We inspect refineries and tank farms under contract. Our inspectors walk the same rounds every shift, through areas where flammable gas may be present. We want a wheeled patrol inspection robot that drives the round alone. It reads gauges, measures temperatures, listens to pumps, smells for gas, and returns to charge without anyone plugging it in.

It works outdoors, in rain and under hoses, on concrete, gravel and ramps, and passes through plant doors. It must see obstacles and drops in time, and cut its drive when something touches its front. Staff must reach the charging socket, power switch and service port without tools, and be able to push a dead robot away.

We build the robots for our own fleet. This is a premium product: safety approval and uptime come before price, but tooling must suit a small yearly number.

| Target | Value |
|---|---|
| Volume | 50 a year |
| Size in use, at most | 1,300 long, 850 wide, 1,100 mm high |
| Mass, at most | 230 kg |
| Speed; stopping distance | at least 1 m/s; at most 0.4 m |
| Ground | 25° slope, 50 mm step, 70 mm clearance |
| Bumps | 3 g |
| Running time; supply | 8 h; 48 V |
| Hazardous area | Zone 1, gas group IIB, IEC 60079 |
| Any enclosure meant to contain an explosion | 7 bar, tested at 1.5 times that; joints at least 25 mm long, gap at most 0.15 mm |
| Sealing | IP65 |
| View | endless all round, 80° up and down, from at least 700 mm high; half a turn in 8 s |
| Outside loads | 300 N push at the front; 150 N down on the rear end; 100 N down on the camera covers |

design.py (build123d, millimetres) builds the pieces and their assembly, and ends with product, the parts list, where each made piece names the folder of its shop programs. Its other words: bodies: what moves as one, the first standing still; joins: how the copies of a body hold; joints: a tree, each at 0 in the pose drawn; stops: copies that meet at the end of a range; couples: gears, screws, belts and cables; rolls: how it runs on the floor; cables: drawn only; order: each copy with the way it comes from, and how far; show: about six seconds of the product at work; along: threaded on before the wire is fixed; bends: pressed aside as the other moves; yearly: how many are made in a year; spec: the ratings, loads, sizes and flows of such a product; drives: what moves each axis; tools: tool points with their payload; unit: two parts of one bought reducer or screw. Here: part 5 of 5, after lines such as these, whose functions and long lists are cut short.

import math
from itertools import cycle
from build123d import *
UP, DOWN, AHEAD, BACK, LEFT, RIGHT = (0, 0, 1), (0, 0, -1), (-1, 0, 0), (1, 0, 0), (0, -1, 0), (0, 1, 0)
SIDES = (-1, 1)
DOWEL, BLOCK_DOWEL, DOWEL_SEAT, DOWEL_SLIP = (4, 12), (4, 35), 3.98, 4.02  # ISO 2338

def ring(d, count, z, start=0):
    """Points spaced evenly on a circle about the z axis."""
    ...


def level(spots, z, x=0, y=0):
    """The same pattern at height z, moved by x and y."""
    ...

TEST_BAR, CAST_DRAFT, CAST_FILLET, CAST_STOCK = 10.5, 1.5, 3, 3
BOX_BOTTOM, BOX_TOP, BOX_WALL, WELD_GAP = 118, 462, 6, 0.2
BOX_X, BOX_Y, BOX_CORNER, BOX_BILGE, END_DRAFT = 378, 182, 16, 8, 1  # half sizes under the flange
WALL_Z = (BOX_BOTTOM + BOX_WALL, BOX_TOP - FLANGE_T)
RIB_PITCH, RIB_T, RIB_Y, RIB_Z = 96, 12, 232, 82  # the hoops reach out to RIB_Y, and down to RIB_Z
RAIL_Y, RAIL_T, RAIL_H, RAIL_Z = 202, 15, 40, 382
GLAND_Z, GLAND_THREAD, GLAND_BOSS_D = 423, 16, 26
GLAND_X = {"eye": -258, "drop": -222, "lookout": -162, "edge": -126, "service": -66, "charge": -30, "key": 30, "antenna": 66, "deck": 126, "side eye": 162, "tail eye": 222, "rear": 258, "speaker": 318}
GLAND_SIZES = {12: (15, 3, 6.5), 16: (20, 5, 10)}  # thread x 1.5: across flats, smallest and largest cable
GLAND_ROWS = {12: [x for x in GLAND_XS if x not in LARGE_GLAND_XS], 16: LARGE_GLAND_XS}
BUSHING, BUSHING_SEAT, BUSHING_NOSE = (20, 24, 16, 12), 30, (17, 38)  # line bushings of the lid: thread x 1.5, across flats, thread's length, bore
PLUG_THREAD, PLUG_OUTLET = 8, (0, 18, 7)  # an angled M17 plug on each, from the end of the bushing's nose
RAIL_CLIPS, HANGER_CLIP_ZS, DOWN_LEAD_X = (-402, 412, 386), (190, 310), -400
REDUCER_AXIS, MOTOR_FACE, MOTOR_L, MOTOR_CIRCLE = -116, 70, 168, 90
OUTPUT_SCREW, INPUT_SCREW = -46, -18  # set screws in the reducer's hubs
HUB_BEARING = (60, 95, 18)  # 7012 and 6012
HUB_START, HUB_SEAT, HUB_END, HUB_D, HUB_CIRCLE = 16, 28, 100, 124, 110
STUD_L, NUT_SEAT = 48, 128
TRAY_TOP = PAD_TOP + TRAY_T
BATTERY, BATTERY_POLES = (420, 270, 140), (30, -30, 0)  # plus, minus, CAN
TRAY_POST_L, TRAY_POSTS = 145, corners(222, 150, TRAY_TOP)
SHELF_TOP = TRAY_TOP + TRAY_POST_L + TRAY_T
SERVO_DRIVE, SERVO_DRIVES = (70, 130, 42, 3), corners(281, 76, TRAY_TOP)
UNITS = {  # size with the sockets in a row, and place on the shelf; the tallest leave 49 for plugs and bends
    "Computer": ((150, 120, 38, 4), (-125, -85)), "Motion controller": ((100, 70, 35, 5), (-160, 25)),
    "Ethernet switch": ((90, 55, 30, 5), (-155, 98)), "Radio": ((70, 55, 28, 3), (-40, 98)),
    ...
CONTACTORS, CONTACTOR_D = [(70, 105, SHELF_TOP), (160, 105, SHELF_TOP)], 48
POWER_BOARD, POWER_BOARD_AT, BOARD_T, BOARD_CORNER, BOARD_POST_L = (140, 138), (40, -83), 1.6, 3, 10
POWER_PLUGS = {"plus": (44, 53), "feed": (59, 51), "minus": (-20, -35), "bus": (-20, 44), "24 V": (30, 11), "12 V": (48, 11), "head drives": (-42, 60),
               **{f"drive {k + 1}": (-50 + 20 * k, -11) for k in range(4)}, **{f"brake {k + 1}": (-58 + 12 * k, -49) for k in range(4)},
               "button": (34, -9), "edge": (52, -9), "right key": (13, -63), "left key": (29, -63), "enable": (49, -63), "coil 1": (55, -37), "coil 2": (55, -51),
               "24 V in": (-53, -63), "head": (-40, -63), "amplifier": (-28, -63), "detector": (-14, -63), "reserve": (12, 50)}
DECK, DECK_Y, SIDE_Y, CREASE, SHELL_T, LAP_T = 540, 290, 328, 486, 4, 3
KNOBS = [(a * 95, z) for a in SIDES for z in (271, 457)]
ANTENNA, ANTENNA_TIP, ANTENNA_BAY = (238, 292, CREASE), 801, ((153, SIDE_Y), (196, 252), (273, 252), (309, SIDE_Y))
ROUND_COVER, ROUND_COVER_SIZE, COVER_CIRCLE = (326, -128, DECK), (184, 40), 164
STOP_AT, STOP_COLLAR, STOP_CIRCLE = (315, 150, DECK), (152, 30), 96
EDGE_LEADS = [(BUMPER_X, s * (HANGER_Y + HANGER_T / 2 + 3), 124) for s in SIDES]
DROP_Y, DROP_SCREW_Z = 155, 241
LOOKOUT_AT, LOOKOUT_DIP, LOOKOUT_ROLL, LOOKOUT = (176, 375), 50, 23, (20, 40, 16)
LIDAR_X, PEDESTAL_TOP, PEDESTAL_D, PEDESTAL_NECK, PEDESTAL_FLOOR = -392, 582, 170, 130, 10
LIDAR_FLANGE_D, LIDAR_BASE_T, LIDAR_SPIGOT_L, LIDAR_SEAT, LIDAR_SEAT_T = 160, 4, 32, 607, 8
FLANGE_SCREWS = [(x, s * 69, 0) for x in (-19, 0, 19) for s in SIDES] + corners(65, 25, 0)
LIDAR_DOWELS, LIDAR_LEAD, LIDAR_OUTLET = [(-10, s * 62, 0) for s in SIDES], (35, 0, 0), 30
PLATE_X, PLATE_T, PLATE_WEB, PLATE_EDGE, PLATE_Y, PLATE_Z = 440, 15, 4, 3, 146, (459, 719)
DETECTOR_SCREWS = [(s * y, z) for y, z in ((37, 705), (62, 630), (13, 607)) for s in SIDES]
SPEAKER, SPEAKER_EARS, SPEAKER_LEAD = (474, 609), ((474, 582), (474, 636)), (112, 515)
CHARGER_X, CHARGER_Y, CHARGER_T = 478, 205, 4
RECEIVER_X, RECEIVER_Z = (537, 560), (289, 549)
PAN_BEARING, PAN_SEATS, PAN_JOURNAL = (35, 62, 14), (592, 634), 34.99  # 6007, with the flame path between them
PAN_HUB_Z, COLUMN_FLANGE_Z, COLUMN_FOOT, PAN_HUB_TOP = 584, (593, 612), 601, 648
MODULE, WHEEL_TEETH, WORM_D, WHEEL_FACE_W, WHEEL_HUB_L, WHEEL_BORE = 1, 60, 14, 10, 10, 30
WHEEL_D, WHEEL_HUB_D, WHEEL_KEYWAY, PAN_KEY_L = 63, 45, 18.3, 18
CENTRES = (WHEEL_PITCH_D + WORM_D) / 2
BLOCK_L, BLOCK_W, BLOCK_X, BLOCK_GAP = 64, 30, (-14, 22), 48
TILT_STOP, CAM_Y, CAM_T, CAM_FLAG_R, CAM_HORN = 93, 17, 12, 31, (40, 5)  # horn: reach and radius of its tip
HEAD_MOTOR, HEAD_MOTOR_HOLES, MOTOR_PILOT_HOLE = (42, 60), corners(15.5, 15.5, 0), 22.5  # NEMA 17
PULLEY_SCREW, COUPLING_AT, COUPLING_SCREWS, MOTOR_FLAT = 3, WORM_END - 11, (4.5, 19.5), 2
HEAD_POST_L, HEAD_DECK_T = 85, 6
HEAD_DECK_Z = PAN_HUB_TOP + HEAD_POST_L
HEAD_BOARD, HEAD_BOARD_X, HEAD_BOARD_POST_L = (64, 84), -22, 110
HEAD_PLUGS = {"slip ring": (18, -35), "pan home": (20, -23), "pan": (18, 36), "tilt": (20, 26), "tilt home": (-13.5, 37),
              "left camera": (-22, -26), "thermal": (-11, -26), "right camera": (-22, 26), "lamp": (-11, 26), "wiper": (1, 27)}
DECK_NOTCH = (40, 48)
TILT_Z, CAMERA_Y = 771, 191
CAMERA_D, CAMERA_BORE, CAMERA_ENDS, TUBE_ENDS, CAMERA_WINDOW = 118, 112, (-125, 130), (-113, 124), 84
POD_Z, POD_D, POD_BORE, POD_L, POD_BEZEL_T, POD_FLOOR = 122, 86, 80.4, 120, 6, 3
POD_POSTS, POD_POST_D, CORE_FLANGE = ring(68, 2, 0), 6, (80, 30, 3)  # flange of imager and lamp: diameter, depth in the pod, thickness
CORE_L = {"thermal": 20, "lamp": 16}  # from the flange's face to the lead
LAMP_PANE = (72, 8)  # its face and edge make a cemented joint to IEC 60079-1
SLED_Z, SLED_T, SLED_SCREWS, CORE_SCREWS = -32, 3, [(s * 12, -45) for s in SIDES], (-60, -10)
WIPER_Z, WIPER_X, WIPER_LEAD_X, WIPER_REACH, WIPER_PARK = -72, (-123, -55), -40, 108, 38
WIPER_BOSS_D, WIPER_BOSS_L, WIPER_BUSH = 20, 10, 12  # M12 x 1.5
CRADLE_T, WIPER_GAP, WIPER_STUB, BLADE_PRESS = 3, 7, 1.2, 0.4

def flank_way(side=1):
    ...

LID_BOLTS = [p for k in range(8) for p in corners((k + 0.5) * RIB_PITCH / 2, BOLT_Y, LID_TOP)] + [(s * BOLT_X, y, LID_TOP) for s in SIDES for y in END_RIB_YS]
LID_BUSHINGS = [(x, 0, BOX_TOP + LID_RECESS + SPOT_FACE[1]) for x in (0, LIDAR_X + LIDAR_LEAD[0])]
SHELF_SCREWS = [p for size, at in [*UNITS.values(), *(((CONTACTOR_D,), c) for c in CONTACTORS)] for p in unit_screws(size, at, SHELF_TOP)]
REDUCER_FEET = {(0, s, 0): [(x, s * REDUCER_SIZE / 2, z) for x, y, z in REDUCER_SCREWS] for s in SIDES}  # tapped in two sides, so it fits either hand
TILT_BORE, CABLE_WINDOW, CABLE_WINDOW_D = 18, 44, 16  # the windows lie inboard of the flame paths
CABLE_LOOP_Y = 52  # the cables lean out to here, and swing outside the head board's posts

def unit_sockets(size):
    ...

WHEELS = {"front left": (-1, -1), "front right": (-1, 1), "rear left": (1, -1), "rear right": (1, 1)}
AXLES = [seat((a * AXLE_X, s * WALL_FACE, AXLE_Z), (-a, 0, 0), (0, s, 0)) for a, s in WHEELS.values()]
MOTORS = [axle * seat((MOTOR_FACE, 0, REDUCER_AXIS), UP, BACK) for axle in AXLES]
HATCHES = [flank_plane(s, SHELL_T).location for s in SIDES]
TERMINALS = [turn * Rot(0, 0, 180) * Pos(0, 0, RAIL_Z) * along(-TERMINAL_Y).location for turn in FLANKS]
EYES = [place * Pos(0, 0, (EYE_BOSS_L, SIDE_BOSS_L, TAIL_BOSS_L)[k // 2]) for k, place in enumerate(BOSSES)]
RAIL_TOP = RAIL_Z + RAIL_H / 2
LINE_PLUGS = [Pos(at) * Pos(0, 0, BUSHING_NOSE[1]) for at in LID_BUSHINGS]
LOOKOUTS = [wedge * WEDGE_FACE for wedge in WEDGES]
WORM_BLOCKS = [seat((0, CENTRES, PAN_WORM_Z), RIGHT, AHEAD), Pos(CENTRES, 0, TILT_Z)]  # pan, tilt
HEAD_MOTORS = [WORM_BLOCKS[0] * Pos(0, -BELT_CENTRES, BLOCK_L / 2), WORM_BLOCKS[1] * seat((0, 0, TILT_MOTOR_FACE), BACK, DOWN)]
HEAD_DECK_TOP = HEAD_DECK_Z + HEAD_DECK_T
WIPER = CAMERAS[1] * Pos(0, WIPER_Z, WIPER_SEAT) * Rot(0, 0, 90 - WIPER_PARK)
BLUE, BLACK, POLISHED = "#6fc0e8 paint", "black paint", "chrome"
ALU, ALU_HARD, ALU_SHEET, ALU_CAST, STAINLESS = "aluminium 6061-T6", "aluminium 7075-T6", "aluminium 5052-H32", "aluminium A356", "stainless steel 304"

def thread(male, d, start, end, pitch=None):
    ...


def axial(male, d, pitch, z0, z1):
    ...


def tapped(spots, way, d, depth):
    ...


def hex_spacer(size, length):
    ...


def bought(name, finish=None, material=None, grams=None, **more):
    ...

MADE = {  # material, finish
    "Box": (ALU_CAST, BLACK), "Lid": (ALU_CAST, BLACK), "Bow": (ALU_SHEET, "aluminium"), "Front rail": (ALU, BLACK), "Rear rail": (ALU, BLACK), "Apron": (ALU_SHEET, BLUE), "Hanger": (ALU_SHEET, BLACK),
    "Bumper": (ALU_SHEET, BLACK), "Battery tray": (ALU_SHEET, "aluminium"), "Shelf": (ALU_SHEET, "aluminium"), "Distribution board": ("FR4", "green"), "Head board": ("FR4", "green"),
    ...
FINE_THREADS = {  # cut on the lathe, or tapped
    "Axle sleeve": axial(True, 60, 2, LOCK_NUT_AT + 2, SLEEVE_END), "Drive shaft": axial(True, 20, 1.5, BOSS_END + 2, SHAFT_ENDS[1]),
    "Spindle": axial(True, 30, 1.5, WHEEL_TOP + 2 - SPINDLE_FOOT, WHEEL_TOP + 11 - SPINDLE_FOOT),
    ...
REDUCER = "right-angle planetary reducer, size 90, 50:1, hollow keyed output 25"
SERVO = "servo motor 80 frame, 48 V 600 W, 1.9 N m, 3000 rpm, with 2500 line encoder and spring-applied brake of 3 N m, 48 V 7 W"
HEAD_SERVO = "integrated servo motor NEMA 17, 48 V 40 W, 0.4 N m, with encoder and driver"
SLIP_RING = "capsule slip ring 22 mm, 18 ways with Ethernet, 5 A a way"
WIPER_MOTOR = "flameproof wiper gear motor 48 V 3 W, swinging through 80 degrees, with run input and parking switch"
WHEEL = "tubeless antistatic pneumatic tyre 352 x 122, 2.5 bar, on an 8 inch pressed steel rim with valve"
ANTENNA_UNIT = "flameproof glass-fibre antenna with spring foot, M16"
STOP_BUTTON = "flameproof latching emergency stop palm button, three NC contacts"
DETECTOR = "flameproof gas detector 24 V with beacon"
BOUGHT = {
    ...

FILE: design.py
    **{name: bought(f"rotary shaft lip seal {size}", "black rubber", "rubber NBR") for name, size in (("Hub seal", "70 x 90 x 8"), ("Shaft seal", "32 x 47 x 7"), ("Pan seal", "45 x 62 x 7"), ("Tilt seal", "35 x 47 x 7"))},
    "Lid seal": bought("O-ring cord 3 mm, vulcanised to a loop of 2300", "black rubber", "rubber NBR"),
    "Slip ring sleeve": bought("silicone sponge tube 17 x 11, 12 long", "grey rubber", "foam"), "Lidar pad": bought("self-adhesive foam pad 80 x 3", "black rubber", "foam"), "Hood rest": bought("FOOT 20x8", "black rubber"),
    **{name: bought(f"rubber-lined cable clamp, P form, {d} mm", "stainless steel", STAINLESS) for name, d in (("Large cable clamp", 8), ("Cable clamp", 4))},
    "Shaft bush": bought("nylon cable bush 16 x 13", "black plastic", "PA6"),
    "Wiper bush": bought("potted flameproof line bushing M12 x 1.5, three cores", "nickel", "brass CW617N", threads=axial(True, WIPER_BUSH, 1.5, 0, WIPER_BOSS_L)),

    "Line bushing": bought("potted flameproof line bushing M20 x 1.5, with a keyed M17 socket of 18 ways", "nickel", "brass CW617N",
                           threads=axial(True, BUSHING[0], 1.5, 0, BUSHING[2]) + axial(True, BUSHING_NOSE[0], 1, BUSHING_NOSE[1] - PLUG_THREAD - 2, BUSHING_NOSE[1])),
    "Line plug": bought("angled keyed plug M17 x 1 with ring nut, 18 crimp contacts", "nickel", "brass CW617N", 35, threads=axial(False, BUSHING_NOSE[0], 1, -PLUG_THREAD, 0)),
    "Key": bought("parallel key DIN 6885 A 8 x 7 x 32", "steel", "steel C45"), "Pan key": bought("parallel key DIN 6885 A 8 x 7 x 18", "steel", "steel C45"),
    "Worm wheel": bought("throated worm wheel, module 1, 60 teeth, right hand, bore 30 H7 with keyway and set screw hole", "bronze", "phosphor bronze",
                         threads=tapped([(0, WHEEL_HUB_D / 2, -(WHEEL_FACE_W + WHEEL_HUB_L) / 2)], RIGHT, 6, (WHEEL_HUB_D - WHEEL_BORE) / 2)),
    "Worm shim": bought("shim washer DIN 988 15 x 21 x 0.5", "steel", "steel DC01"),
    "Reducer case": bought(REDUCER, "aluminium", grams=2200, threads=[hole for way, spots in REDUCER_FEET.items() for hole in tapped(spots, way, 8, 19)]
                           + tapped([(MOTOR_FACE, y, REDUCER_AXIS + z) for y, z, _ in ring(MOTOR_CIRCLE, 4, 0, 45)], BACK, 5, 14)),
    "Reducer output": bought(REDUCER, "steel", grams=800, threads=[thread(False, 5, (0, s * 19, OUTPUT_SCREW), (0, s * 12.5, OUTPUT_SCREW)) for s in SIDES]),
    "Reducer input": bought(REDUCER, "steel", grams=200, threads=tapped([(-16, 0, INPUT_SCREW)], AHEAD, 5, 6.5)),
    "Servo stator": bought(SERVO, BLACK, grams=2000), "Servo rotor": bought(SERVO, "steel", grams=700),
    "Hub lock nut": bought("self-locking bearing nut M60 x 2, 80 x 11", "steel", "steel C45", 170, threads=axial(False, 60, 2, 0, 11)),
    "Spindle nut": bought("self-locking bearing nut M30 x 1.5, 45 x 7", "steel", "steel C45", 40, threads=axial(False, 30, 1.5, 0, 7)),
    "Wheel stud": bought(f"ROD M12x{STUD_L}", POLISHED), "Wheel washer": bought("ISO7089 M12", POLISHED), "Wheel nut": bought("ISO4032 M12", POLISHED), "Axle washer": bought("ISO7089 M20", POLISHED),
    "Castle nut": bought("castle nut DIN 935 M20 x 1.5", POLISHED, "steel C45", threads=axial(False, 20, 1.5, 0, 16)), "Split pin": bought("split pin ISO 1234 4 x 40", "zinc steel", "mild steel S235", set=True),
    "Rim": bought(WHEEL, BLACK, "mild steel S235", 1820), "Tyre": bought(WHEEL, "#1c1c1c rubber", "rubber NR", 2680), "Tyre valve": bought(WHEEL, "black rubber", "rubber EPDM", 5),
    "Clinch nut": bought("CLINCH M6"), "Unit nut": bought("CLINCH M4"), "Insert M5": bought("INSERT M5x8"), "Insert M4": bought("INSERT M4x8"), "Wiper washer": bought("ISO7089 M3"),
    "Dowel": bought("ISO2338 {}x{}".format(*DOWEL)), "Block dowel": bought("ISO2338 {}x{}".format(*BLOCK_DOWEL)),
    "Stem nut": bought("ISO4035 M20x1.5", POLISHED), "Antenna nut": bought("ISO4035 M16x1.5"), "Antenna washer": bought("ISO7089 M16"), "Ledge screw": bought("TAPPING 4.2x22"),
    "Tray post": hex_spacer(6, TRAY_POST_L), "Board post": hex_spacer(3, BOARD_POST_L), "Head post": hex_spacer(6, HEAD_POST_L), "Head board post": hex_spacer(3, HEAD_BOARD_POST_L),
    "Receiver post": hex_spacer(6, RECEIVER_X[0] - CHARGER_X - CHARGER_T),
    "Battery": bought("lithium iron phosphate battery 48 V 50 Ah, 100 A, with protection, thermistors, CAN and an on-off input", "#33465e paint", grams=22000),
    "Servo drive": bought("servo drive 48 V, 20 A rated, 40 A peak, CAN, with inrush limiter, forward permit input and through terminals for the brake", "dark grey paint", grams=400),
    "Computer": bought("fanless industrial computer 24 V 35 W", "dark grey paint", grams=1100), "Motion controller": bought("motion controller 24 V 4 W, CAN and RS-485", "dark grey paint", grams=220),
    "Ethernet switch": bought("8 port Ethernet switch 24 V 4 W", "#33465e paint", grams=200), "Radio": bought("Wi-Fi and 4G router with satellite receiver 12 V 6 W", "dark grey paint", grams=160),
    "Inertial unit": bought("inertial unit 12 V 1 W", "#c86a1e paint", grams=60),
    "Barrier block": bought("intrinsic safety barrier module 24 V 9 W: ten sensor channels with their own 12 V 0.5 W outputs, and a two-channel switch amplifier with safety relay", "#2f6fc0 plastic", grams=260),
    "Amplifier": bought("audio amplifier 24 V 8 W, two fused outputs and microphone inputs", "dark grey paint", grams=50),
    "Braking resistor": bought("shunt regulator 48 V with braking resistor, opens at 60 V, takes 1500 J", "aluminium", grams=220),
    "Reserve battery": bought("lithium iron phosphate reserve battery 15 Wh, with charger, 48 V 30 W output and relay", "#33465e paint", grams=200),
    "Converter 24 V": bought("DC converter 48 V to 24 V 15 A", "aluminium", grams=300), "Converter 12 V": bought("DC converter 48 V to 12 V 15 A", "aluminium", grams=280),
    "Main fuse": bought("two-pole fuse block 80 V: 100 A main fuse, three 25 A charging ways, and terminals for pilot cores", "black plastic", grams=140), "Contactor": bought("sealed DC contactor 150 A, coil 48 V 2 W, with auxiliary contact", "black plastic", grams=190),
    **{name: bought("flameproof cable gland M{} x 1.5, for cables of {} to {} mm".format(size, *GLAND_SIZES[size][1:]), "nickel", "brass CW617N", threads=axial(True, size, 1.5, 0, -GLAND_THREAD))
       for name, size in (("Gland", 12), ("Large gland", 16))},
    "Terminal box": bought("increased-safety terminal box with charging socket, power switch, brake release key switch (two NC contacts, one NO) and service port", "dark grey plastic", grams=600),
    "Safety edge": bought("safety edge, hollow conductive profile 52 deep, 730 long, two channels, for an intrinsically safe circuit", "#1c1c1c rubber", "rubber EPDM", 430),
    "Drop sensor": bought("intrinsically safe infrared drop sensor 12 V 0.3 W", "black plastic", grams=120),
    "Look-ahead sensor": bought("intrinsically safe infrared range sensor 12 V 0.4 W, 0.1 to 2 m, 10 ms", "black plastic", grams=25),
    "Knob": bought("knurled thumb screw DIN 464 M5 x 12", "#d9d9dc paint", STAINLESS, threads=axial(True, 5, 0.8, 0, -12)),
    "Ultrasonic sensor": bought("intrinsically safe ultrasonic sensor M30 x 1.5, 12 V 0.4 W", "#a9a9b0 plastic", grams=110, threads=axial(True, 30, 1.5, 0, -46)),
    "Sensor nut": bought("sensor lock nut M30 x 1.5", "nickel", "brass CW617N", threads=axial(False, 30, 1.5, 0, 5)),
    "Antenna foot": bought(ANTENNA_UNIT, "black plastic", grams=130, threads=axial(True, 16, 1.5, 0, -16)), "Antenna rod": bought(ANTENNA_UNIT, "#e6e4e8 plastic", grams=70),
    "Satellite antenna": bought("satellite antenna, 124 across", "white plastic", grams=220, threads=tapped(ring(STOP_CIRCLE, 3, 0), DOWN, 4, 11)),
    "Stop button body": bought(STOP_BUTTON, "white paint", grams=350, threads=tapped(ring(STOP_CIRCLE, 3, 0), DOWN, 4, 11)), "Stop button": bought(STOP_BUTTON, "#4a1018 plastic", grams=60),
    "Lidar": bought("16 line lidar 12 V 9 W", "#202024 paint", grams=650, threads=tapped(ring(60, 3, 0, 60), DOWN, 4, 10)),
    "Lidar window": bought("infrared-clear toughened glass dome 108 x 118, wall 5, crown 10, with a collar 118 x 10", "#26207a plastic", "glass", 710),
    "Gas detector": bought(DETECTOR, "#0a9ae8 paint", grams=1200, threads=tapped(level(DETECTOR_SCREWS, 0), DOWN, 5, 8)),
    "Beacon": bought(DETECTOR, "#d9bf98 paint", grams=200), "Beacon lens": bought(DETECTOR, "#cf3a40 plastic", grams=30),
    "Speaker": bought("explosion-proof encapsulated speaker and microphone 3 W", "black plastic", grams=45),
    "Charging receiver": bought("potted wireless charging receiver 48 V 18 A", "#242424 plastic", grams=2600),
    "Head motor stator": bought(HEAD_SERVO, BLACK, grams=320, threads=tapped(HEAD_MOTOR_HOLES, UP, 3, 6)), "Head motor rotor": bought(HEAD_SERVO, "steel", grams=90),
    **{name: bought(f"timing pulley GT2, 20 teeth, bore {bore}", "aluminium", "aluminium", threads=tapped([(8, 0, PULLEY_SCREW)], BACK, 3, 8 - bore / 2)) for name, bore in (("Worm pulley", 8), ("Motor pulley", 5))},
    "Belt": bought("timing belt GT2 124 x 6", "black rubber", "rubber CR"),
    "Coupling": bought("shaft coupling 8 to 5", "aluminium", "aluminium", threads=[thread(False, 3, (9.5, 0, z), (r, 0, z)) for z, r in zip(COUPLING_SCREWS, (4, 2.5))]),
    "Home sensor": bought("inductive proximity sensor 8 x 8, 24 V", "#e0b020 plastic", grams=8),
    "Slip ring body": bought(SLIP_RING, "black plastic", grams=35), "Slip ring core": bought(SLIP_RING, "black plastic", grams=15),
    "Camera window": bought("toughened glass window 96 x 8", "#747cb0 plastic", "glass"), "Wiped window": bought("stepped toughened glass window 96 x 12", "#747cb0 plastic", "glass"),
    "Lamp window": bought("toughened glass window {} x {}".format(*LAMP_PANE), "#55566a plastic", "glass"),
    "Germanium window": bought("coated germanium window 58 x 7.5", "#33263a plastic", "glass", 105),
    "Zoom camera": bought("1080p network camera block, 30 x zoom, 12 V 5 W", "dark grey paint", grams=300, threads=tapped([(0, SLED_Z, z) for z in CORE_SCREWS], LEFT, 4, 8)),
    "Thermal imager": bought("thermal imager core 384 x 288, 12 V 2 W, with flange", "dark grey paint", grams=120), "Lamp": bought("LED lamp module 24 V 8 W, with reflector and flange", "aluminium", grams=130),
    "Wiper motor": bought(WIPER_MOTOR, "stainless steel", grams=110), "Wiper shaft": bought(WIPER_MOTOR, "stainless steel", grams=10, threads=tapped([(0, 0, -WIPER_STUB)], DOWN, 3, 9)),
    "Wiper blade": bought("wiper blade, 74 long", "black rubber", "rubber EPDM")}


def named(name, *numbers):
    return [f"{name}-{n}" for n in numbers]


def some(name, first, last=None):
    """Copies first to last, or the first so many."""
    return named(name, *(range(first, last + 1) if last else range(1, first + 1)))


def share(name, k, count=1):
    """The copies that belong to unit k, where each unit has count of them."""
    return some(name, k * count + 1, (k + 1) * count)


def one(*names, k=0):
    return [f"{name}-{k + 1}" for name in names]


def rings(title, *numbers):
    return named(f"{title} inner ring", *numbers) + named(f"{title} outer ring", *numbers)


def put(names, way=UP, travel=40, **more):
    return {"put": [names] if isinstance(names, str) else names, "from": list(way), "travel": travel, **more}


def group(name, first, *steps):
    return {"group": name, "steps": [{"put": [first] if isinstance(first, str) else first}, *steps]}


def stretch(names):
    """An O-ring is stretched into its groove."""
    return {"put": [names] if isinstance(names, str) else names, "in_place": "opened"}


def against(way):
    return tuple(-v for v in way)


def drive_steps(k):
    (a, s), unit = list(WHEELS.values())[k], list(WHEELS)[k]
    out, back, inward = (0, s, 0), (0, -s, 0), (-a, 0, 0)
    o = lambda *names: one(*names, k=k)
    lower = lambda names, travel=45: {"put": names, "path": [[0, -s * travel, 0], [0, 0, 380]]}
    return [
        group(f"{unit} axle", o("Axle sleeve"), put(o("Drive shaft"), out, 170), put(rings("Shaft bearing", 2 * k + 1), back, 60), put(rings("Shaft bearing", 2 * k + 2), out, 90),
              stretch(o("Shaft O-ring")), put(o("Seal sleeve"), out, 80), put(o("Shaft seal"), out, 80),
              {"put": named("Key", 2 * k + 1), "path": [[-a * 5, 0, 0], [0, -s * 45, 0]]}, put(named("Key", 2 * k + 2), inward, 10)),
        put(o("Sleeve O-ring"), out), put(f"@{unit} axle", out, 100), put(share("Sleeve screw", k, 4), out),
        lower(o("Reducer bracket")), lower(share("Bracket screw", k, 4), 60),
        group(f"{unit} gear motor", o("Reducer case", "Reducer output", "Reducer input"), put(o("Servo stator", "Servo rotor"), inward, 40), put(share("Servo screw", k, 4), inward),
              put(one("Reducer set screw", k=k + 4), back)),
        lower([f"@{unit} gear motor"]), put(share("Reducer screw", k, 2)), put(o("Reducer set screw")),
        group(f"{unit} hub", o("Wheel hub"), put(rings("Thrust bearing", k + 1), out, 80), put(o("Inner spacer") + named("Outer spacer", 2 * k + 1), out, 60), put(rings("Hub bearing", k + 1), out),
              put(o("Hub seal"), back, 12)), put(f"@{unit} hub", out, 150),
        put(o("Hub lock nut"), out, 85), put(named("Outer spacer", 2 * k + 2), out, 85), put(o("Hub gasket"), out, 70),
        group(f"{unit} flange", o("Drive flange"), put(share("Wheel stud", k, 4), out, 20)), put(f"@{unit} flange", out, 70), put(share("Hub screw", k, 6), out),
        put(o("Axle washer"), out), put(o("Castle nut"), out), put(o("Split pin"), inward)]


def sensor_steps(holder, k):
    way = Plane(EYES[k]).z_dir
    return [put(one(holder, k=k % 2), way, 10), put(one("Bezel", k=k), way, 10), put(one("Ultrasonic sensor", k=k), way, 60), put(one("Sensor nut", k=k), against(way), 48)]


def camera_steps(k):
    """The pod is screwed on empty, and the leads are laid while tube and pod are open; the caps go on last, and no lead turns with them."""
    s, side = SIDES[k], ("left", "right")[k]
    o = lambda *names: one(*names, k=k)
    bezel, *panes = (one("Thermal bezel", "Grid", "Germanium window"), one("Lamp bezel", "Lamp window"))[k]
    return [
        group(f"{side} camera", f"Camera tube {side}-1", put(o("Sled lug"), BACK, 100), put(o("Neck"), (0, -s, 0), 15), put(o("Stem socket"), UP, 12), *[put(one("Wiper cradle", "Wiper boss"), DOWN)] * k),
        put(f"@{side} camera", (0, s, 0), 55), put(o("Neck set screw"), UP, 15),
        group(f"{side} hood", f"Hood {side}-1", put(share("Hood rest", k, 2), DOWN)), put(f"@{side} hood", UP, 70),
        group(f"{side} pod", o("Pod"), put(share("Pod post", k, 2), AHEAD, 120), put(o("Stem"), DOWN, 10), put(o("Stem nut"), DOWN, 25)), put(f"@{side} pod", UP, 20),
        put(("Thermal imager-1", "Lamp-1")[k], AHEAD, 50), put(share("Pod screw", k, 2), AHEAD), *[put("Wiper bush-1", DOWN, 15)] * k,
        group(f"{side} sled", o("Sled"), put(o("Zoom camera")), put(some("Sled screw", 5 + 2 * k, 6 + 2 * k), DOWN)), put(f"@{side} sled", BACK, 240), put(share("Sled screw", k, 2), BACK, 100),
        group(f"{side} bezel", bezel, *[put(pane, BACK, 25) for pane in panes], stretch(o("Pod O-ring"))), put(f"@{side} bezel", AHEAD, 25),
        group(f"{side} window", o("Window cap"), put(("Camera window-1", "Wiped window-1")[k], BACK, 30), stretch(o("Window cap O-ring"))), put(f"@{side} window", AHEAD, 20),
        group(f"{side} rear cap", o("Rear cap"), stretch(o("Rear cap O-ring"))), put(f"@{side} rear cap", BACK, 20)]


# The pan unit is built on the bench. The slip ring's lead is threaded down the spindle and gets its plug below it;
# the plug goes on while the unit hangs 150 over the open turret, and the slack coils in the well as it is lowered.
PAN_GROUPS = [
    group("spindle", "Spindle-1", stretch("Spindle O-ring-1"), put("Slip ring sleeve-1", UP, 15)),
    group("pan hub", "Pan hub-1", put(rings("Pan bearing", 1), DOWN), put("Pan seal-1", DOWN), put(rings("Pan bearing", 2)), stretch("Column O-ring-1")),
    group("pan worm", "Worm block-1", put("Worm-1", AHEAD, 70), put(rings("Worm bearing", 1), BACK, 10), put(rings("Worm bearing", 2), AHEAD, 30), put("Worm shim-1", BACK), put("Worm shim-2", AHEAD),
          put("Worm cap-1", BACK), put(some("Worm cap screw", 2), BACK), put("Pan motor plate-1", AHEAD), put(some("Worm cap screw", 3, 4), AHEAD)),
    group("tilt motor", "Tilt motor bracket-1", put(one("Head motor stator", "Head motor rotor", k=1)), put(some("Head motor screw", 5, 8), DOWN, 12)),
    group("tilt worm", "Worm block-2", put("Worm-2", UP, 70), put(rings("Worm bearing", 3), DOWN, 10), put(rings("Worm bearing", 4), UP, 30), put("Worm shim-3", DOWN), put("Worm shim-4"),
          put("Worm cap-2"), put(some("Worm cap screw", 5, 6)), put("Coupling-1"), put("@tilt motor"), put(some("Worm cap screw", 9, 10), BACK), put(some("Shaft set screw", 3, 4), BACK, 8)),
    group("head deck", "Head deck-1", put("@tilt worm"), put(some("Worm cap screw", 7, 8), DOWN), put(one("Slip ring body", "Slip ring core"), DOWN), put(some("Slip ring screw", 3), DOWN),
          put("Home sensor-2"), put("Home sensor screw-2"))]
PAN_UNIT = group(
    "pan unit", "Plinth-1", put("@spindle", DOWN, 210), put(some("Spindle screw", 4), DOWN, 100), stretch("Plinth O-ring-1"), put("@pan hub", UP, 110),
    put("Pan key-1", LEFT, 10), put("Worm wheel-1", UP, 50), put("Spindle nut-1"), put("Wheel set screw-1", AHEAD, 12), put("Home sensor-1", LEFT), put("Home sensor screw-1"),
    put("@pan worm", RIGHT), put(some("Block dowel", 2)), put(some("Block screw", 2), UP, 45), put(one("Head motor stator", "Head motor rotor"), BACK), put(some("Head motor screw", 4), AHEAD),
    put(one("Worm pulley", "Motor pulley"), AHEAD, 20), put(some("Shaft set screw", 2), RIGHT, 8), {"put": ["Belt-1"], "in_place": "wound"}, put(some("Head post", 3)),
    put("@head deck"), put(some("Head deck screw", 3)))

SHELF_UNITS, SHELF_NUTS = one(*UNITS) + some("Contactor", 2), some("Unit nut", 9, 8 + len(SHELF_SCREWS))
ORDER = [
    {"put": ["Box-1"]},
    *[step for k in range(4) for step in drive_steps(k)],
    group("battery tray", "Battery tray-1", put(some("Clinch nut", 8) + some("Unit nut", 8), DOWN, 5), put(some("Servo drive", 4)), put(some("Unit screw", 8)), put(some("Tray post", 4))),
    put("@battery tray", UP, 250), put(some("Tray screw", 8)), put("Battery-1", UP, 250), put(some("Battery screw", 4)),
    group("shelf", "Shelf-1", put(SHELF_NUTS, DOWN, 5), put(SHELF_UNITS + some("Board post", 8)), put(some("Unit screw", 9, 8 + len(SHELF_SCREWS))), put("Distribution board-1"), put(some("Board screw", 8))),
    put("@shelf", UP, 100), put(some("Shelf screw", 4)), *[put(share("Gland", k, len(GLAND_ROWS[12])) + share("Large gland", k, 2), way) for k, way in enumerate((LEFT, RIGHT))],
    group("lid", "Lid-1", put(some("Line bushing", 2), DOWN), put(some("Dowel", 2), UP, 10), put(some("Bow", 2), UP, 200), put(some("Bow screw", 4), DOWN)), put("Lid seal-1"), put("@lid", UP, 200), put(some("Lid screw", len(LID_BOLTS))),
    *[step for k, way in enumerate((LEFT, RIGHT))
      for step in (group(f"front rail {k + 1}", one("Front rail", k=k), put(one("Large cable clamp", k=2 * k)), put(one("Clip screw", k=2 * k))),
                   group(f"rear rail {k + 1}", one("Rear rail", k=k), put(one("Large cable clamp", k=2 * k + 1) + one("Cable clamp", k=k)), put(named("Clip screw", 2 * k + 2, k + 5))),
                   put(f"@front rail {k + 1}", way, 60), put(f"@rear rail {k + 1}", way, 60), put(share("Rail screw", k, 4), way), put(one("Terminal box", k=k), way), put(share("Terminal box screw", k, 2), way))],
    *[group(f"hanger {k + 1}", one("Hanger", k=k), put(share("Cable clamp", k + 1, 2), way), put(share("Clip screw", k + 3, 2), way)) for k, way in enumerate((LEFT, RIGHT))],
    group("apron", "Apron-1", put("@hanger 1", BACK), put("@hanger 2", BACK), put(some("Drop sensor", 2), BACK), put(some("Apron screw", 5, 8), AHEAD), put(some("Drop sensor screw", 4), BACK, 15),
          put(some("Sensor wedge", 2), AHEAD), put(some("Wedge screw", 4), BACK),
          *[put(names, Plane(place).z_dir, 20) for k, place in enumerate(LOOKOUTS) for names in (one("Look-ahead sensor", k=k), share("Look-ahead sensor screw", k, 2))],
          put("Bumper-1", AHEAD), put(some("Bumper screw", 4), UP, 20), put("Safety edge-1", AHEAD)),
    put("@apron", AHEAD), put(some("Apron screw", 4), AHEAD),
    *[step for k, s in enumerate(SIDES)
      for step in (group(f"middle {k + 1}", one("Middle shell", k=k), put(one("Lap", "Mirrored lap", k=k), (0, -s, -1)), put(one("Hatch frame", k=k), (0, -s, 0)), put(share("Insert M5", k, 4), flank_way(s), 12)),
                   put(f"@middle {k + 1}", (0, s, 0), 340))],
    group("nut block", "Nut block-1", put(some("Insert M5", 9, 10), UP, 12)),
    group("nose", "Nose-1", put("@nut block", DOWN), put("Recess-1", BACK), *[step for k in range(2) for step in sensor_steps("Eye boss", k)]),
    put("@nose", AHEAD, 400), put("Nose plate-1", AHEAD), put(some("Nose screw", 2), AHEAD, 45),
    group("round cover", "Round cover-1", put(some("Insert M4", 3), DOWN, 12)),
    group("tail", "Tail-1", *[step for k in range(2, 6) for step in sensor_steps("Side boss" if k < 4 else "Tail boss", k)],
          *[put(one("Antenna foot", "Antenna rod", k=k), UP, 20) for k in range(2)], put(some("Antenna washer", 2), DOWN, 15), put(some("Antenna nut", 2), DOWN, 15),
          put(one("Satellite antenna", "Stop collar")), put("@round cover"), put(one("Stop button body", "Stop button")), put(some("Cover screw", 6) + some("Stop button screw", 3), DOWN, 20)),
    put("@tail", BACK, 400), put(some("Shell screw", 8)), put(some("Shell screw", 9, 11), flank_way(-1)), put(some("Shell screw", 12, 14), flank_way(1)),
    *[step for k, s in enumerate(SIDES) for step in (put(one("Skirt", k=k), (0, s, 0), 180), put(one("Hatch", k=k), flank_way(s)), put(share("Knob", k, 4), flank_way(s)))], put(some("Skirt screw", 4), DOWN, 15),
    put(some("Pedestal O-ring", 4) + ["Lead O-ring-1"], UP, 70), put("Lidar pedestal-1", UP, 70), put(some("Pedestal screw", 4)),
    group("lidar", "Lidar base-1", put("Lidar-1"), put(some("Lidar screw", 3), DOWN, 60), put("Lidar window-1", UP, 120), stretch("Lidar O-ring-1")), put("Line plug-2", UP, 80), put("@lidar"),
    put("Dome gasket-1", UP, 120), group("lidar flange", "Lidar flange-1", put("Lidar mark-1")), put("@lidar flange", UP, 130), put(some("Lidar flange screw", len(FLANGE_SCREWS))),
    group("lidar post", "Post foot-1", put("Lidar post-1"), put(some("Post screw", 2), DOWN)), put("@lidar post", BACK), put(some("Foot screw", 2)),
    group("lidar cap", "Lidar cap-1", put("Lidar pad-1", DOWN)), put("@lidar cap"), put(some("Lidar cap screw", 2), BACK),
    *[group(f"cheek {k + 1}", one("Cheek", k=k), put(one("Speaker", k=k), way), put(share("Speaker screw", k, 2), way)) for k, way in enumerate((RIGHT, LEFT))],
    group("instruments", "Instrument plate-1", put(one("Gas detector", "Beacon", "Beacon lens"), BACK), put(some("Detector screw", 6), AHEAD), put(some("Cable clamp", 7, 8), BACK), put(some("Clip screw", 11, 12), BACK),
          put("@cheek 1", LEFT), put("@cheek 2", RIGHT), put(some("Cheek screw", 2), LEFT), put(some("Cheek screw", 3, 4), RIGHT)),
    put("@instruments", BACK, 60), put(some("Plate screw", 3), BACK),
    group("guard", "Guard beam-1", put("Visor-1", AHEAD), put("Ledge-1", BACK), put(some("Ledge screw", 3), AHEAD)),
    group("charger", "Charger plate-1", put(some("Clinch nut", 9, 12), AHEAD, 5), put("@guard"), put(some("Beam screw", 2), DOWN), put(some("Receiver post", 4), BACK)),
    put("@charger", BACK, 60), put(some("Charger screw", 4), BACK), put("Charging receiver-1", BACK), put(some("Receiver screw", 4), BACK),
    *PAN_GROUPS, PAN_UNIT, put("Line plug-1"), put("@pan unit", UP, 150), put(some("Plinth screw", 6), UP, 90),
    group("column", "Column-1", put("Column flange-1", DOWN), put("Tilt boss-1", LEFT), put("Tilt boss-2", RIGHT), stretch("Lid O-ring-1")), put("@column", UP, 330), put(some("Column screw", 6)),
    {"put": one("Worm wheel", k=1) + ["Tilt cam-1"], "path": [[-20, 0, 0], [0, 0, 200]]}, put("Tilt shaft-1", LEFT, 245), {"put": ["Key-9"], "path": [[0, -36, 0], [-8, 0, 0], [0, 0, 200]]},
    put(some("Tilt set screw", 2) + some("Shaft bush", 2), UP, 12), put(some("Head board post", 4), UP, 210),
    *[step for k, way in enumerate((LEFT, RIGHT)) for step in (put(rings("Tilt bearing", k + 1), way, 50), put(one("Tilt seal", k=k), way))],
    put("Head board-1", UP, 90), put(some("Board screw", 9, 12)), *camera_steps(0), *camera_steps(1),
    put(one("Wiper motor", "Wiper shaft"), DOWN), put(some("Wiper screw", 2), DOWN), group("wiper", "Wiper arm-1", put("Wiper blade-1", BACK)), put("@wiper", AHEAD, 10),
    put("Wiper washer-1", AHEAD, 10), put("Wiper screw-3", AHEAD, 10), put("Column lid-1"), put("Lid set screw-1", BACK, 10),
    *[step for k, (a, s) in enumerate(WHEELS.values()) for step in (put(one("Rim", "Tyre", "Tyre valve", k=k), (0, s, 0), 130), put(share("Wheel washer", k, 4), (0, s, 0)), put(share("Wheel nut", k, 4), (0, s, 0)))]]

BODIES = {
    "chassis": ["Box-1"],
    **{f"{unit} wheel": one("Drive shaft", "Reducer output", "Reducer set screw", "Wheel hub", "Hub seal", "Thrust bearing outer ring", "Hub bearing outer ring", "Seal sleeve", "Shaft O-ring",
                            "Hub gasket", "Drive flange", "Axle washer", "Castle nut", "Split pin", "Rim", "Tyre", "Tyre valve", k=k)
       + [c for name, count in (("Shaft bearing inner ring", 2), ("Key", 2), ("Outer spacer", 2), ("Hub screw", 6), ("Wheel stud", 4), ("Wheel washer", 4), ("Wheel nut", 4)) for c in share(name, k, count)]
       for k, unit in enumerate(WHEELS)},
    **{f"{unit} rotor": one("Servo rotor", "Reducer input", k=k) + one("Reducer set screw", k=k + 4) for k, unit in enumerate(WHEELS)},
    "column": one("Pan hub", "Pan seal", "Column O-ring", "Column", "Column flange", "Column lid", "Lid set screw", "Lid O-ring", "Pan motor plate", "Tilt motor bracket", "Belt", "Head deck", "Slip ring body", "Head board")
    + some("Board screw", 9, 12) + some("Block dowel", 2)
    + [c for name, count in (("Pan bearing outer ring", 2), ("Column screw", 6), ("Worm block", 2), ("Worm bearing outer ring", 4), ("Worm shim", 4), ("Worm cap", 2), ("Worm cap screw", 10), ("Block screw", 2),
                             ("Head motor stator", 2), ("Head motor screw", 8), ("Home sensor", 2), ("Home sensor screw", 2), ("Head post", 3), ("Head deck screw", 3), ("Slip ring screw", 3),
                             ("Head board post", 4), ("Tilt boss", 2), ("Tilt bearing outer ring", 2), ("Tilt seal", 2)) for c in some(name, count)],
    "pan worm": one("Worm", "Worm pulley", "Shaft set screw") + some("Worm bearing inner ring", 2),
    "pan rotor": one("Head motor rotor", "Motor pulley") + ["Shaft set screw-2"],
    "tilt worm": one("Worm", "Head motor rotor", k=1) + ["Coupling-1"] + some("Shaft set screw", 3, 4) + some("Worm bearing inner ring", 3, 4),
    "cameras": ["Worm wheel-2", "Key-9", "Tilt cam-1", "Wiper boss-1"] + some("Wiper screw", 2)
    + one("Tilt shaft", "Camera tube left", "Camera tube right", "Camera window", "Wiped window", "Hood left", "Hood right", "Thermal bezel", "Grid", "Germanium window", "Thermal imager", "Lamp bezel", "Lamp window", "Lamp", "Wiper cradle", "Wiper bush", "Wiper motor")
    + [c for name in ("Tilt bearing inner ring", "Shaft bush", "Neck", "Neck set screw", "Window cap", "Window cap O-ring", "Rear cap", "Rear cap O-ring", "Sled", "Zoom camera", "Stem socket", "Stem",
                      "Stem nut", "Pod", "Pod O-ring", "Sled lug", "Tilt set screw") for c in some(name, 2)]
    + some("Pod post", 4) + some("Pod screw", 4) + some("Sled screw", 8) + some("Hood rest", 4),
    "wiper": one("Wiper shaft", "Wiper arm", "Wiper blade", "Wiper washer") + ["Wiper screw-3"]}


def join(how, first, second):
    """Pairs off two lists of copies; a single copy pairs with each of the others."""
    first, second = ([c] if isinstance(c, str) else c for c in (first, second))
    return [[a, second[k * len(second) // len(first)], how] for k, a in enumerate(first)]


CAMERA_TUBES = one("Camera tube left", "Camera tube right")
JOINS = [
    *join("press", some("Shaft bearing inner ring", 8), some("Drive shaft", 4)),
    *join("press", some("Thrust bearing outer ring", 4), some("Wheel hub", 4)), *join("press", some("Hub bearing outer ring", 4), some("Wheel hub", 4)),
    *join("press", some("Hub seal", 4), some("Wheel hub", 4)), *join("press", some("Shaft seal", 4), some("Axle sleeve", 4)),
    *join("press", some("Clinch nut", 8) + some("Unit nut", 8), "Battery tray-1"), *join("press", SHELF_NUTS, "Shelf-1"), *join("press", some("Clinch nut", 9, 12), "Charger plate-1"),
    *join("press", some("Pan bearing outer ring", 2) + ["Pan seal-1"], "Pan hub-1"), *join("press", some("Worm bearing inner ring", 4), some("Worm", 2)),
    *join("press", some("Tilt bearing outer ring", 2), some("Tilt boss", 2)), *join("press", some("Tilt seal", 2), some("Tilt boss", 2)),
    *join("press", some("Worm bearing outer ring", 4), some("Worm block", 2)), *join("press", some("Dowel", 2), "Lid-1"), *join("press", some("Block dowel", 2), "Pan hub-1"),
    # the sponge sleeve holds the slip ring's core still, and lets it find its own centre
    *join("press", "Slip ring sleeve-1", "Spindle-1"), *join("press", "Slip ring core-1", "Slip ring sleeve-1"),
    *join("press", one("Column O-ring", "Lid O-ring", "Plinth O-ring", "Spindle O-ring", "Lidar O-ring"), one("Pan hub", "Column", "Plinth", "Spindle", "Lidar base")),
    *join("press", some("Window cap O-ring", 2), some("Window cap", 2)), *join("press", some("Rear cap O-ring", 2), some("Rear cap", 2)), *join("press", some("Pod O-ring", 2), one("Thermal bezel", "Lamp bezel")),
    # the inserts are knurled, and go in hot
    *join("press", some("Insert M5", 8), some("Hatch frame", 2)), *join("press", some("Insert M5", 9, 10), "Nut block-1"), *join("press", some("Insert M4", 3), "Round cover-1"),
    # the tilt shaft's key is set in retaining compound
    *join("glue", some("Shaft bush", 2) + ["Key-9"], "Tilt shaft-1"), *join("glue", one("Lidar mark", "Lidar pad"), one("Lidar flange", "Lidar cap")), *join("glue", some("Hood rest", 4), one("Hood left", "Hood right")),
    # the shell is bonded with methacrylate, the windows are cemented
    *[pair for name in ("Lap", "Mirrored lap", "Hatch frame") for pair in join("glue", some(name, 2), some("Middle shell", 2))],
    *join("glue", some("Eye boss", 2) + one("Recess", "Nut block"), "Nose-1"),
    *join("glue", some("Side boss", 2) + some("Tail boss", 2), "Tail-1"),
    *join("glue", one("Camera window", "Wiped window"), some("Window cap", 2)), *join("glue", "Lamp window-1", "Lamp bezel-1"), *join("glue", one("Grid", "Germanium window"), "Thermal bezel-1"),
    *join("glue", one("Lidar window", "Safety edge", "Wiper blade"), one("Lidar base", "Bumper", "Wiper arm")),
    # TIG welds
    *join("weld", ["Column flange-1"] + some("Tilt boss", 2), "Column-1"), *join("weld", some("Neck", 2), CAMERA_TUBES), *join("weld", some("Stem socket", 2), CAMERA_TUBES),
    *join("weld", some("Stem", 2), some("Pod", 2)), *join("weld", some("Sled lug", 2), CAMERA_TUBES), *join("weld", one("Wiper cradle", "Wiper boss"), "Camera tube right-1"),
    *join("weld", "Visor-1", "Guard beam-1"),
    # stud welds
    *join("weld", some("Pod post", 4), some("Pod", 2))]


def hinge(name, on, place, axis, **more):
    return {"name": name, "type": "hinge", "on": on, "moves": more.pop("moves", name), "at": list(place.position), "axis": list(axis), **more}


JOINTS = [
    *[hinge(f"{unit} wheel", "chassis", axle * Pos(0, 0, HUB_SEAT + HUB_BEARING[2]), RIGHT) for unit, axle in zip(WHEELS, AXLES)],
    *[hinge(f"{unit} rotor", "chassis", motor, BACK) for unit, motor in zip(WHEELS, MOTORS)],
    hinge("pan", "chassis", Pos(0, 0, PAN_SEATS[1]), UP, moves="column"),
    hinge("pan worm", "column", WORM_BLOCKS[0], BACK), hinge("pan rotor", "column", HEAD_MOTORS[0], BACK),
    hinge("tilt", "column", Pos(0, 0, TILT_Z), RIGHT, moves="cameras", range=[-TILT_STOP, TILT_STOP]), hinge("tilt worm", "column", WORM_BLOCKS[1], UP),
    hinge("wiper", "cameras", WIPER, BACK, range=[0, 80])]

# ---------------------------------------------------------------- cables

RED, DARK, ORANGE, GREY, SAFE, NET, YELLOW = (f"{c} rubber" for c in ("red", "black", "orange", "grey", "blue", "green", "yellow"))
FREE_SOCKETS = {name: [Vector(*at, SHELF_TOP) + Vector(p) for p in unit_sockets(size)] for name, (size, at) in UNITS.items()}
LOOM_LEVELS = cycle((458, 461, 464, 467))
POWER_PLUG = {name: Vector(*POWER_BOARD_AT, SHELF_TOP + BOARD_POST_L + BOARD_T) + Vector(at) for name, at in POWER_PLUGS.items()}

HEAD_PLUG = {name: Vector(HEAD_BOARD_X, 0, HEAD_DECK_TOP + HEAD_BOARD_POST_L + BOARD_T) + Vector(at) for name, at in HEAD_PLUGS.items()}
HEAD_LOOM = 885


def cable(d, finish, *route):
    """Straight runs with bends of 3.2 diameters' radius; a name in the route passes it on to that body."""
    body, points = "chassis", []
    for step in route:
        if isinstance(step, str):
            body = step
        else:
            points.append((body, Vector(step)))
    ways = [(b[1] - a[1]).normalized() for a, b in zip(points, points[1:])]
    through = [(*points[0], ways[0])]
    for (body, p), a, b in zip(points[1:], ways, ways[1:]):
        reach = 3.2 * d * math.tan(math.radians(a.get_angle(b)) / 2)
        through += [(body, p - a * reach, a), (body, p + b * reach, b)] if reach > 0.2 else [(body, p, a)]
    through.append((*points[-1], ways[-1]))
    return {"d": d, "finish": finish, "through": [[body, [round(v, 2) for v in p], [round(v, 3) for v in way]] for body, p, way in through]}


def at_height(point, z):
    return Vector(point[0], point[1], z) if isinstance(point, tuple) else Vector(point.X, point.Y, z)


def plug(unit):
    """The next free socket of a unit on the shelf."""
    return FREE_SOCKETS[unit].pop(0) if isinstance(unit, str) else Vector(unit)


def loom(start, end):
    """Up from a socket, and under the lid to a point over the end, round the head's leads."""
    start, z = plug(start), next(LOOM_LEVELS)
    a, b = at_height(start, z), at_height(end, z)
    share = (Vector(0, 0, z) - a).dot(b - a) / (b - a).dot(b - a)
    near = at_height(a + (b - a) * share, 0)
    return [start, a, *([at_height(near.normalized() * 30, z)] if 0 < share < 1 and near.length < 24 else []), b]


def link(d, finish, start, end, *more):
    end = plug(end)
    return cable(d, finish, *loom(start, end), end, *more)


def outward(d, finish, start, x, side, *route):
    """From a socket through the gland at x, and on along a route that is given for the right side."""
    turn = BOX_Y - BOX_WALL - 1.4 * d
    return cable(d, finish, *loom(start, (x, side * (turn - 32))), (x, side * turn, GLAND_Z), *[(p[0], side * p[1], p[2]) for p in route])


def upward(d, finish, start, x, y, dip):
    """From a socket into a bushing of the lid. The dip is slack: the lid lifts far enough for a hand to pull the plug."""
    return cable(d, finish, *loom(start, dip), (*dip, 412), (x, y, 412), (x, y, LINE_PLUGS[0].position.Z))


def coiled(k, x, *route):
    """From a line plug once round the well whose axis lies at x: 190 of slack for plugging in."""
    return cable(6, DARK, (LINE_PLUGS[k] * Pos(PLUG_OUTLET)).position, *[(x + p[0], *p[1:]) for p in route])


def drive_cables(k):
    (a, s), at = list(WHEELS.values())[k], Vector(SERVO_DRIVES[k])
    sockets = sorted((at + Vector(p) for p in unit_sockets(SERVO_DRIVE)), key=lambda p: (abs(p.Y), abs(p.X)))
    leads = [link(6, RED, POWER_PLUG[f"drive {k + 1}"], sockets[1]), link(4, GREY, "Motion controller", sockets[2]), link(3, YELLOW, POWER_PLUG[f"brake {k + 1}"], sockets[0])]
    for d, finish, socket, along_motor, z in ((6, ORANGE, sockets[3], 95, 308), (5, NET, sockets[4], 125, 322)):
        end = (MOTORS[k] * Pos(52, 0, along_motor)).position
        leads.append(cable(d, finish, socket, at_height(socket, z), (a * 238, s * 166, z), (end.X, s * 166, z), (end.X, s * 166, end.Z), end))
    return leads


def side_cables(k):
    s, g, z = SIDES[k], GLAND_X, GLAND_Z
    eye, side_eye, tail_eye = ((place * Pos(0, 0, -56)).position for place in EYES[1::2])
    lead = Vector(EDGE_LEADS[1])
    (front, rear, thin), large, small = RAIL_CLIPS, RAIL_TOP + 5, RAIL_TOP + 3
    terminal_top, under, riser = RAIL_Z + 18, WALL_Z[1] - 9, (PLATE_X + PLATE_T + 3, SPEAKER_LEAD[0])
    deck_unit = (ROUND_COVER[0], -ROUND_COVER[1], DECK) if s < 0 else (*STOP_AT[:2], DECK + 3)
    lookout = [(LOOKOUTS[1] * Pos(0, LOOKOUT[1] / 2 + reach, LOOKOUT[2] / 2)).position for reach in (20, 0)]

    def out(d, finish, start, gland, y, *route):
        return outward(d, finish, start, g[gland], s, (g[gland], y, z), *route)

    heavy = ((8, RED, "Main fuse", "rear", 262, (rear, 262, large), (rear, 100, large), (RECEIVER_X[0], 100, large)),
             (8, GREY, POWER_PLUG["detector"], "rear", 262, (rear, 262, large), (rear, 35, large), (469, 35, large), (469, 35, 640)))[k]
    return [
        out(4, SAFE, "Barrier block", "eye", 250, (g["eye"], 250, eye.Z), (-350, 178, eye.Z), tuple(eye)),
        out(4, SAFE, "Barrier block", "drop", 240, (g["eye"] + 15, 240, large), (front - 2, 240, large), (front - 2, DROP_Y, large), (front - 2, DROP_Y, DROP_SCREW_Z + 90)),
        out(4, SAFE, "Barrier block", "lookout", 268, (-200, 268, large), (-350, 268, large), (-390, 230, under), (-390, 140, under), (-444, 140, under), *map(tuple, lookout)),
        out(3.5, SAFE, "Barrier block", "edge", 260, (-200, 260, large), (DOWN_LEAD_X, 260, large), (DOWN_LEAD_X, lead.Y, large), (DOWN_LEAD_X, lead.Y, lead.Z), tuple(lead)),
        out(5, NET, "Ethernet switch", "service", 246, (g["service"] + 15, 246, terminal_top)),
        out(7, RED, "Main fuse", "charge", 252, (g["charge"], 252, terminal_top)),
        out(5, YELLOW, POWER_PLUG[("left key", "right key")[k]], "key", 246, (g["key"], 246, terminal_top)),
        out(5, DARK, "Radio", "antenna", 262, (ANTENNA[0], ANTENNA[1], 436), (*ANTENNA[:2], CREASE - 16)),
        out((4, 5)[k], (DARK, YELLOW)[k], ("Radio", POWER_PLUG["button"])[k], "deck", 240, (165, 240, 450), (165, 240, 506), (deck_unit[0], 232, 506), (*deck_unit[:2], 506), deck_unit),
        out(4, SAFE, "Barrier block", "side eye", 245, (side_eye.X, 282, side_eye.Z), tuple(side_eye)),
        out(4, SAFE, "Barrier block", "tail eye", 250, (300, 279, 455), (380, tail_eye.Y, tail_eye.Z), tuple(tail_eye)),
        out(*heavy),
        out(4, GREY, "Amplifier", "speaker", 238, (thin, 238, small), (thin, 170, small), (thin, 130, under), (*riser, under), (*riser, 560), (468, riser[1], SPEAKER[1]), (468, PLATE_Y - 20, SPEAKER[1]))]


def earth_strap(k):
    """From the insert of a hatch's knob to a screw in the box."""
    insert, screw = HATCHES[k] * Pos(*KNOBS[0], -8), TERMINALS[k] * Pos(-RIB_PITCH, 0, 9)
    return cable(2.5, NET, insert.position, (insert * Pos(0, 0, -20)).position, (screw * Pos(0, 0, 25)).position, screw.position)


def head_cable(d, finish, name, *route):
    """From a socket of the head board, over its edge."""
    start = HEAD_PLUG[name]
    return cable(d, finish, "column", start, at_height(start, HEAD_LOOM), at_height(route[0], HEAD_LOOM), *route)


def tilt_cable(d, name, side, lane, drop, *route):
    """A slack loop into the tilt shaft, and along it into a camera; the route is about the right camera's centre."""
    inside = [(p[0], side * (CAMERA_Y + p[1]), TILT_Z + p[2]) for p in route]
    return head_cable(d, DARK, name, (drop, side * 54, 838), (drop, side * 54, TILT_Z + 46), "cameras", (lane, side * CABLE_LOOP_Y, TILT_Z + 46), (lane, side * (CABLE_WINDOW - 2), TILT_Z), *inside)


def stud(k, side):
    return Vector(CONTACTORS[k]) + Vector(side * 12, 0, 48)


NOTCHES = [(DECK_NOTCH[0] - 3, s * (DECK_NOTCH[1] - 8)) for s in SIDES]
SLIP_RING_END, LIDAR_BUSHING = HEAD_DECK_Z - 62, LID_BUSHINGS[1][0]
HEAD_LEADS = [(ORANGE, POWER_PLUG["head drives"]), (RED, POWER_PLUG["head"]), *[(NET, "Ethernet switch")] * 3]

# Plugs, lugs and the ties that bind the loom are left out
# Rails:
#   48 V, 100 A: battery, 16 mm2 cores, fuse block, distribution board. The two charging sockets and the receiver (18 A, 4 mm2) land on the fuse block.
#   Either power switch turns the battery off, by pilot cores in its charging cable that run on to the battery's input.
#   48 V drive bus, 100 A: from the board's feed stud through both contactors in series, and back to four 30 A fuses and XT60 plugs, 4 mm2 to each servo drive,
#   and to a 5 A fuse ahead of the slip ring, for pan, tilt and wiper. The braking resistor lies on this bus, and takes the motors' energy when it is cut off.
#   24 V, 15 A: converter, for computer, motion controller, switch and barriers; through fuses on the board, for gas detector (1 A), amplifier (1 A) and head board (2 A).
#   12 V, 15 A: converter, for radio, inertial unit and lidar. The head board makes 12 V, 2 A for cameras and imager; the barrier block makes its sensors' 12 V.
# Drivers and inputs:
#   each wheel's servo (15 A, 30 A peak): its servo drive, orange cable; its encoder: the same drive, green cable; CAN from the motion controller, grey.
#   brakes (0.15 A each): 2 A fuse, an auxiliary contact of each contactor, yellow cables to the drives' terminals, orange cables, and the controller's switch in the return.
#   For pushing or towing, a key switch behind either hatch feeds them from the same fuse, through a third contact of the stop button, which so still closes them.
#   When the main battery is flat, the reserve battery feeds this branch alone, through a diode; its relay then closes the return past the controller's switch.
#   Two more contacts of each key lie in the stop channels: while it is turned no drive has power, and the controller reads it.
#   pan and tilt servos (0.85 A each, 1.7 A peak): drivers built in, RS-485 from the head board; home sensors: its inputs; lamp and wiper: its two switches.
#   cameras and imager: 12 V from the head board, and each its own Ethernet link through the slip ring to the switch. Lidar: 12 V and Ethernet.
#   Slip ring and lidar plug into the line bushings from above, before pan unit and lidar base shut their wells.
#   ultrasonic, drop and look-ahead sensors and safety edge: barrier block, blue cables. Speakers: amplifier. Gas detector: 24 V and RS-485. Antennas: radio, coaxial.
#   stop button, and the safety edge's relay: two normally closed channels, each in series with one contactor's coil; they cut all seven drives and close the brakes.
#   To back off an obstacle, a force-guided relay in each channel bridges the edge's contact, never the button's or a key's.
#   The drives run forward only on a permit that passes the break contacts of both relays, and the controller reads it: a stuck relay shows, and bars the way ahead.
CABLES = [
    *[cable(d, finish, *loom(unit, (262, y)), (262, y, TRAY_TOP + BATTERY[2] - 25), (BATTERY[0] / 2 + 14, y, TRAY_TOP + BATTERY[2] - 25))
      for d, finish, unit, y in ((7.5, RED, "Main fuse", BATTERY_POLES[0]), (7.5, DARK, "Main fuse", BATTERY_POLES[1]), (4, GREY, "Motion controller", BATTERY_POLES[2] - 3), (3, YELLOW, "Main fuse", BATTERY_POLES[2] + 3))],
    link(7.5, RED, "Main fuse", POWER_PLUG["plus"]), link(7.5, DARK, "Main fuse", POWER_PLUG["minus"]),
    cable(7.5, RED, POWER_PLUG["feed"], at_height(POWER_PLUG["feed"], 448), (128, 62, 448), stud(1, 1) + Vector(0, -34, 2), stud(1, 1) + Vector(0, -4)),
    cable(7.5, RED, stud(1, -1) + Vector(-4, 0), stud(0, 1) + Vector(4, 0)),
    cable(7.5, RED, POWER_PLUG["bus"], at_height(POWER_PLUG["bus"], 448), (50, 45, 448), stud(0, -1) + Vector(0, -28), stud(0, -1) + Vector(0, -4)),
    *[link(3, YELLOW, POWER_PLUG[f"coil {k + 1}"], Vector(at) + Vector(0, 14, 44)) for k, at in enumerate(CONTACTORS)],
    link(4, YELLOW, POWER_PLUG["enable"], "Motion controller"), link(5, RED, POWER_PLUG["24 V"], "Converter 24 V"), link(5, RED, POWER_PLUG["12 V"], "Converter 12 V"),
    link(3, YELLOW, POWER_PLUG["edge"], "Barrier block"), link(3, RED, POWER_PLUG["amplifier"], "Amplifier"),
    *[link(4, finish, POWER_PLUG[name] - Vector(4, 0), "Braking resistor") for finish, name in ((RED, "bus"), (DARK, "minus"))],
    *[link(4, RED, "Converter 24 V", unit) for unit in ("Computer", "Motion controller", "Ethernet switch", "Barrier block", POWER_PLUG["24 V in"])],
    *[link(4, RED, "Converter 12 V", unit) for unit in ("Radio", "Inertial unit")],
    *[link(4, GREY, "Computer", unit) for unit in ("Motion controller", "Ethernet switch", "Inertial unit", "Barrier block", "Amplifier")], link(4, NET, "Radio", "Ethernet switch"),
    *[lead for k in range(4) for lead in drive_cables(k)], *side_cables(0), *side_cables(1), earth_strap(0), earth_strap(1),
    *[upward(4, finish, unit, LIDAR_BUSHING, s * 2.5, (-290, s * 2.5)) for finish, unit, s in ((RED, "Converter 12 V", -1), (NET, "Ethernet switch", 1))],
    *[upward(4, finish, start, x, y, (3 * x, 55 + y)) for (finish, start), (x, y, _) in zip(HEAD_LEADS, ring(7, len(HEAD_LEADS), 0))],
    link(4, YELLOW, POWER_PLUG["reserve"], "Reserve battery"),
    coiled(0, 0, (0, 46, 522), (-46, 46, 522), (-46, -46, 528), (0, -46, 534), (0, 0, 534), (0, 0, SLIP_RING_END)),
    coiled(1, LIDAR_X, (LIDAR_LEAD[0], 38, 522), (-36, 38, 530), (-36, -40, 540), (LIDAR_OUTLET, -40, 555), (LIDAR_OUTLET, 0, 570), (LIDAR_OUTLET, 0, LIDAR_SEAT)),
    head_cable(5, DARK, "slip ring", (*NOTCHES[0], 715), (0, -40, 715), (0, -11, 715)),
    head_cable(3, GREY, "pan home", (NOTCHES[0][0] + 6, NOTCHES[0][1] + 2, 670), (0, -40, 670), (0, -40, PAN_HUB_TOP + 8)),
    head_cable(4, ORANGE, "pan", (NOTCHES[1][0] + 7, NOTCHES[1][1], 705), (HEAD_MOTOR[1] - BLOCK_L / 2, NOTCHES[1][1], 705)),
    cable(4, ORANGE, "column", HEAD_PLUG["tilt"], at_height(HEAD_PLUG["tilt"], 870), (-2, 10, 890), (CENTRES - HEAD_MOTOR[0] / 2, 10, 890)),
    head_cable(3, GREY, "tilt home", (22, NOTCHES[1][1], HEAD_DECK_TOP + 4), (4, NOTCHES[1][1], HEAD_DECK_TOP + 4)),
    *[tilt_cable(4, f"{name} camera", s, -3.5, -30, (-3.5, -36, 0), (45, -36, 0), (45, 0, 0), (10, 0, 0)) for name, s in zip(("left", "right"), SIDES)],
    *[tilt_cable(3, name, s, 0.5, -24, (0.5, -38, 0), (0.5, -32, 33), (0, 0, 42), (0, 0, POD_Z - 8), (CORE_FLANGE[1] + length - POD_L / 2, 0, POD_Z - 8)) for (name, length), s in zip(CORE_L.items(), SIDES)],
    tilt_cable(2.5, "wiper", 1, 4, -18, (4, -38, 0), (-20, -36, -30), (WIPER_LEAD_X, -24, -42), (WIPER_LEAD_X, 0, -42), (WIPER_LEAD_X, 0, WIPER_Z), (WIPER_X[1] - 6, 0, WIPER_Z))]

product = {
    "name": "Wheeled patrol inspection robot",
    "yearly": 50,
    "pieces": {**{name: {"folder": name.lower().replace(" ", "_"), "material": material, "finish": finish, **({"threads": FINE_THREADS[name]} if name in FINE_THREADS else {})}
                  for name, (material, finish) in MADE.items()}, **BOUGHT},
    "bodies": BODIES,
    "joins": JOINS,
    "joints": JOINTS,
    "stops": [{"joint": "tilt", "at": s * TILT_STOP, "between": ["Tilt cam-1", "Head deck-1"]} for s in SIDES],
    "couples": [
        *[{"follows": f"{unit} rotor", "drive": f"{unit} wheel", "ratio": 50 * a * s, "between": one("Reducer input", "Reducer output", k=k), "unit": True} for k, (unit, (a, s)) in enumerate(WHEELS.items())],
        {"follows": "pan worm", "drive": "pan", "ratio": -WHEEL_TEETH, "between": ["Worm-1", "Worm wheel-1"]},
        {"follows": "pan rotor", "drive": "pan worm", "between": ["Motor pulley-1", "Worm pulley-1"], "belt": "Belt-1"},
        {"follows": "tilt worm", "drive": "tilt", "ratio": WHEEL_TEETH, "between": ["Worm-2", "Worm wheel-2"]}],
    "bends": [["Wiper blade-1", "Wiped window-1"], ["Wiper blade-1", "Window cap-2"]],
    "drives": [  # wheels: 1.9 N m x 50 x 0.9; pan and tilt: 0.4 N m x 60 x 0.4, the pan's less its belt
        *[{"joint": f"{unit} wheel", "by": one("Servo stator", "Servo rotor", k=k), "rated": 85, "peak": 170, "speed": 360, "brake": True} for k, unit in enumerate(WHEELS)],
        {"joint": "pan", "by": one("Head motor stator", "Head motor rotor"), "rated": 9, "peak": 18, "speed": 30},
        {"joint": "tilt", "by": one("Head motor stator", "Head motor rotor", k=1), "rated": 9.5, "peak": 19, "speed": 40},
        {"joint": "wiper", "by": one("Wiper motor", "Wiper shaft"), "rated": 0.5, "peak": 1, "speed": 90}],
    "tools": [{"on": "Window cap-2", "at": [CAMERA_ENDS[0], CAMERA_Y, TILT_Z], "payload_kg": 0}],  # its instruments are its only payload
    "rolls": {"along": list(AHEAD), "wheels": [[f"{unit} wheel", f"Tyre-{k + 1}"] for k, unit in enumerate(WHEELS)]},
    "cables": CABLES,
    "order": ORDER,
    "show": [{"move": {"roll": 700}, "seconds": 1.5}, {"move": {"pan": 70, "tilt": 35}, "seconds": 1.2}, {"move": {"wiper": 80}, "seconds": 0.5}, {"move": {"wiper": 0}, "seconds": 0.5},
             {"move": {"pan": -120, "tilt": -55}, "seconds": 1.8}, {"move": {"pan": 0, "tilt": 0, "roll": 0}, "seconds": 1.5}],
    "spec": {"grams": 180000,
             "size": [1184, 746, 940], "volts": 48, "ip": 65, "run_hours": 8,
             "loads": [{"in": "Box-1", "bar": TEST_BAR / 1.5}, {"joint": "front left wheel", "newton_metres": 170}, {"joint": "tilt", "newton_metres": 19}, {"joint": "pan", "newton_metres": 18},
                       {"on": "Ledge-1", "newtons": 150}, {"on": "Bumper-1", "newtons": 300}, {"on": "Hood left-1", "newtons": 100}]}}
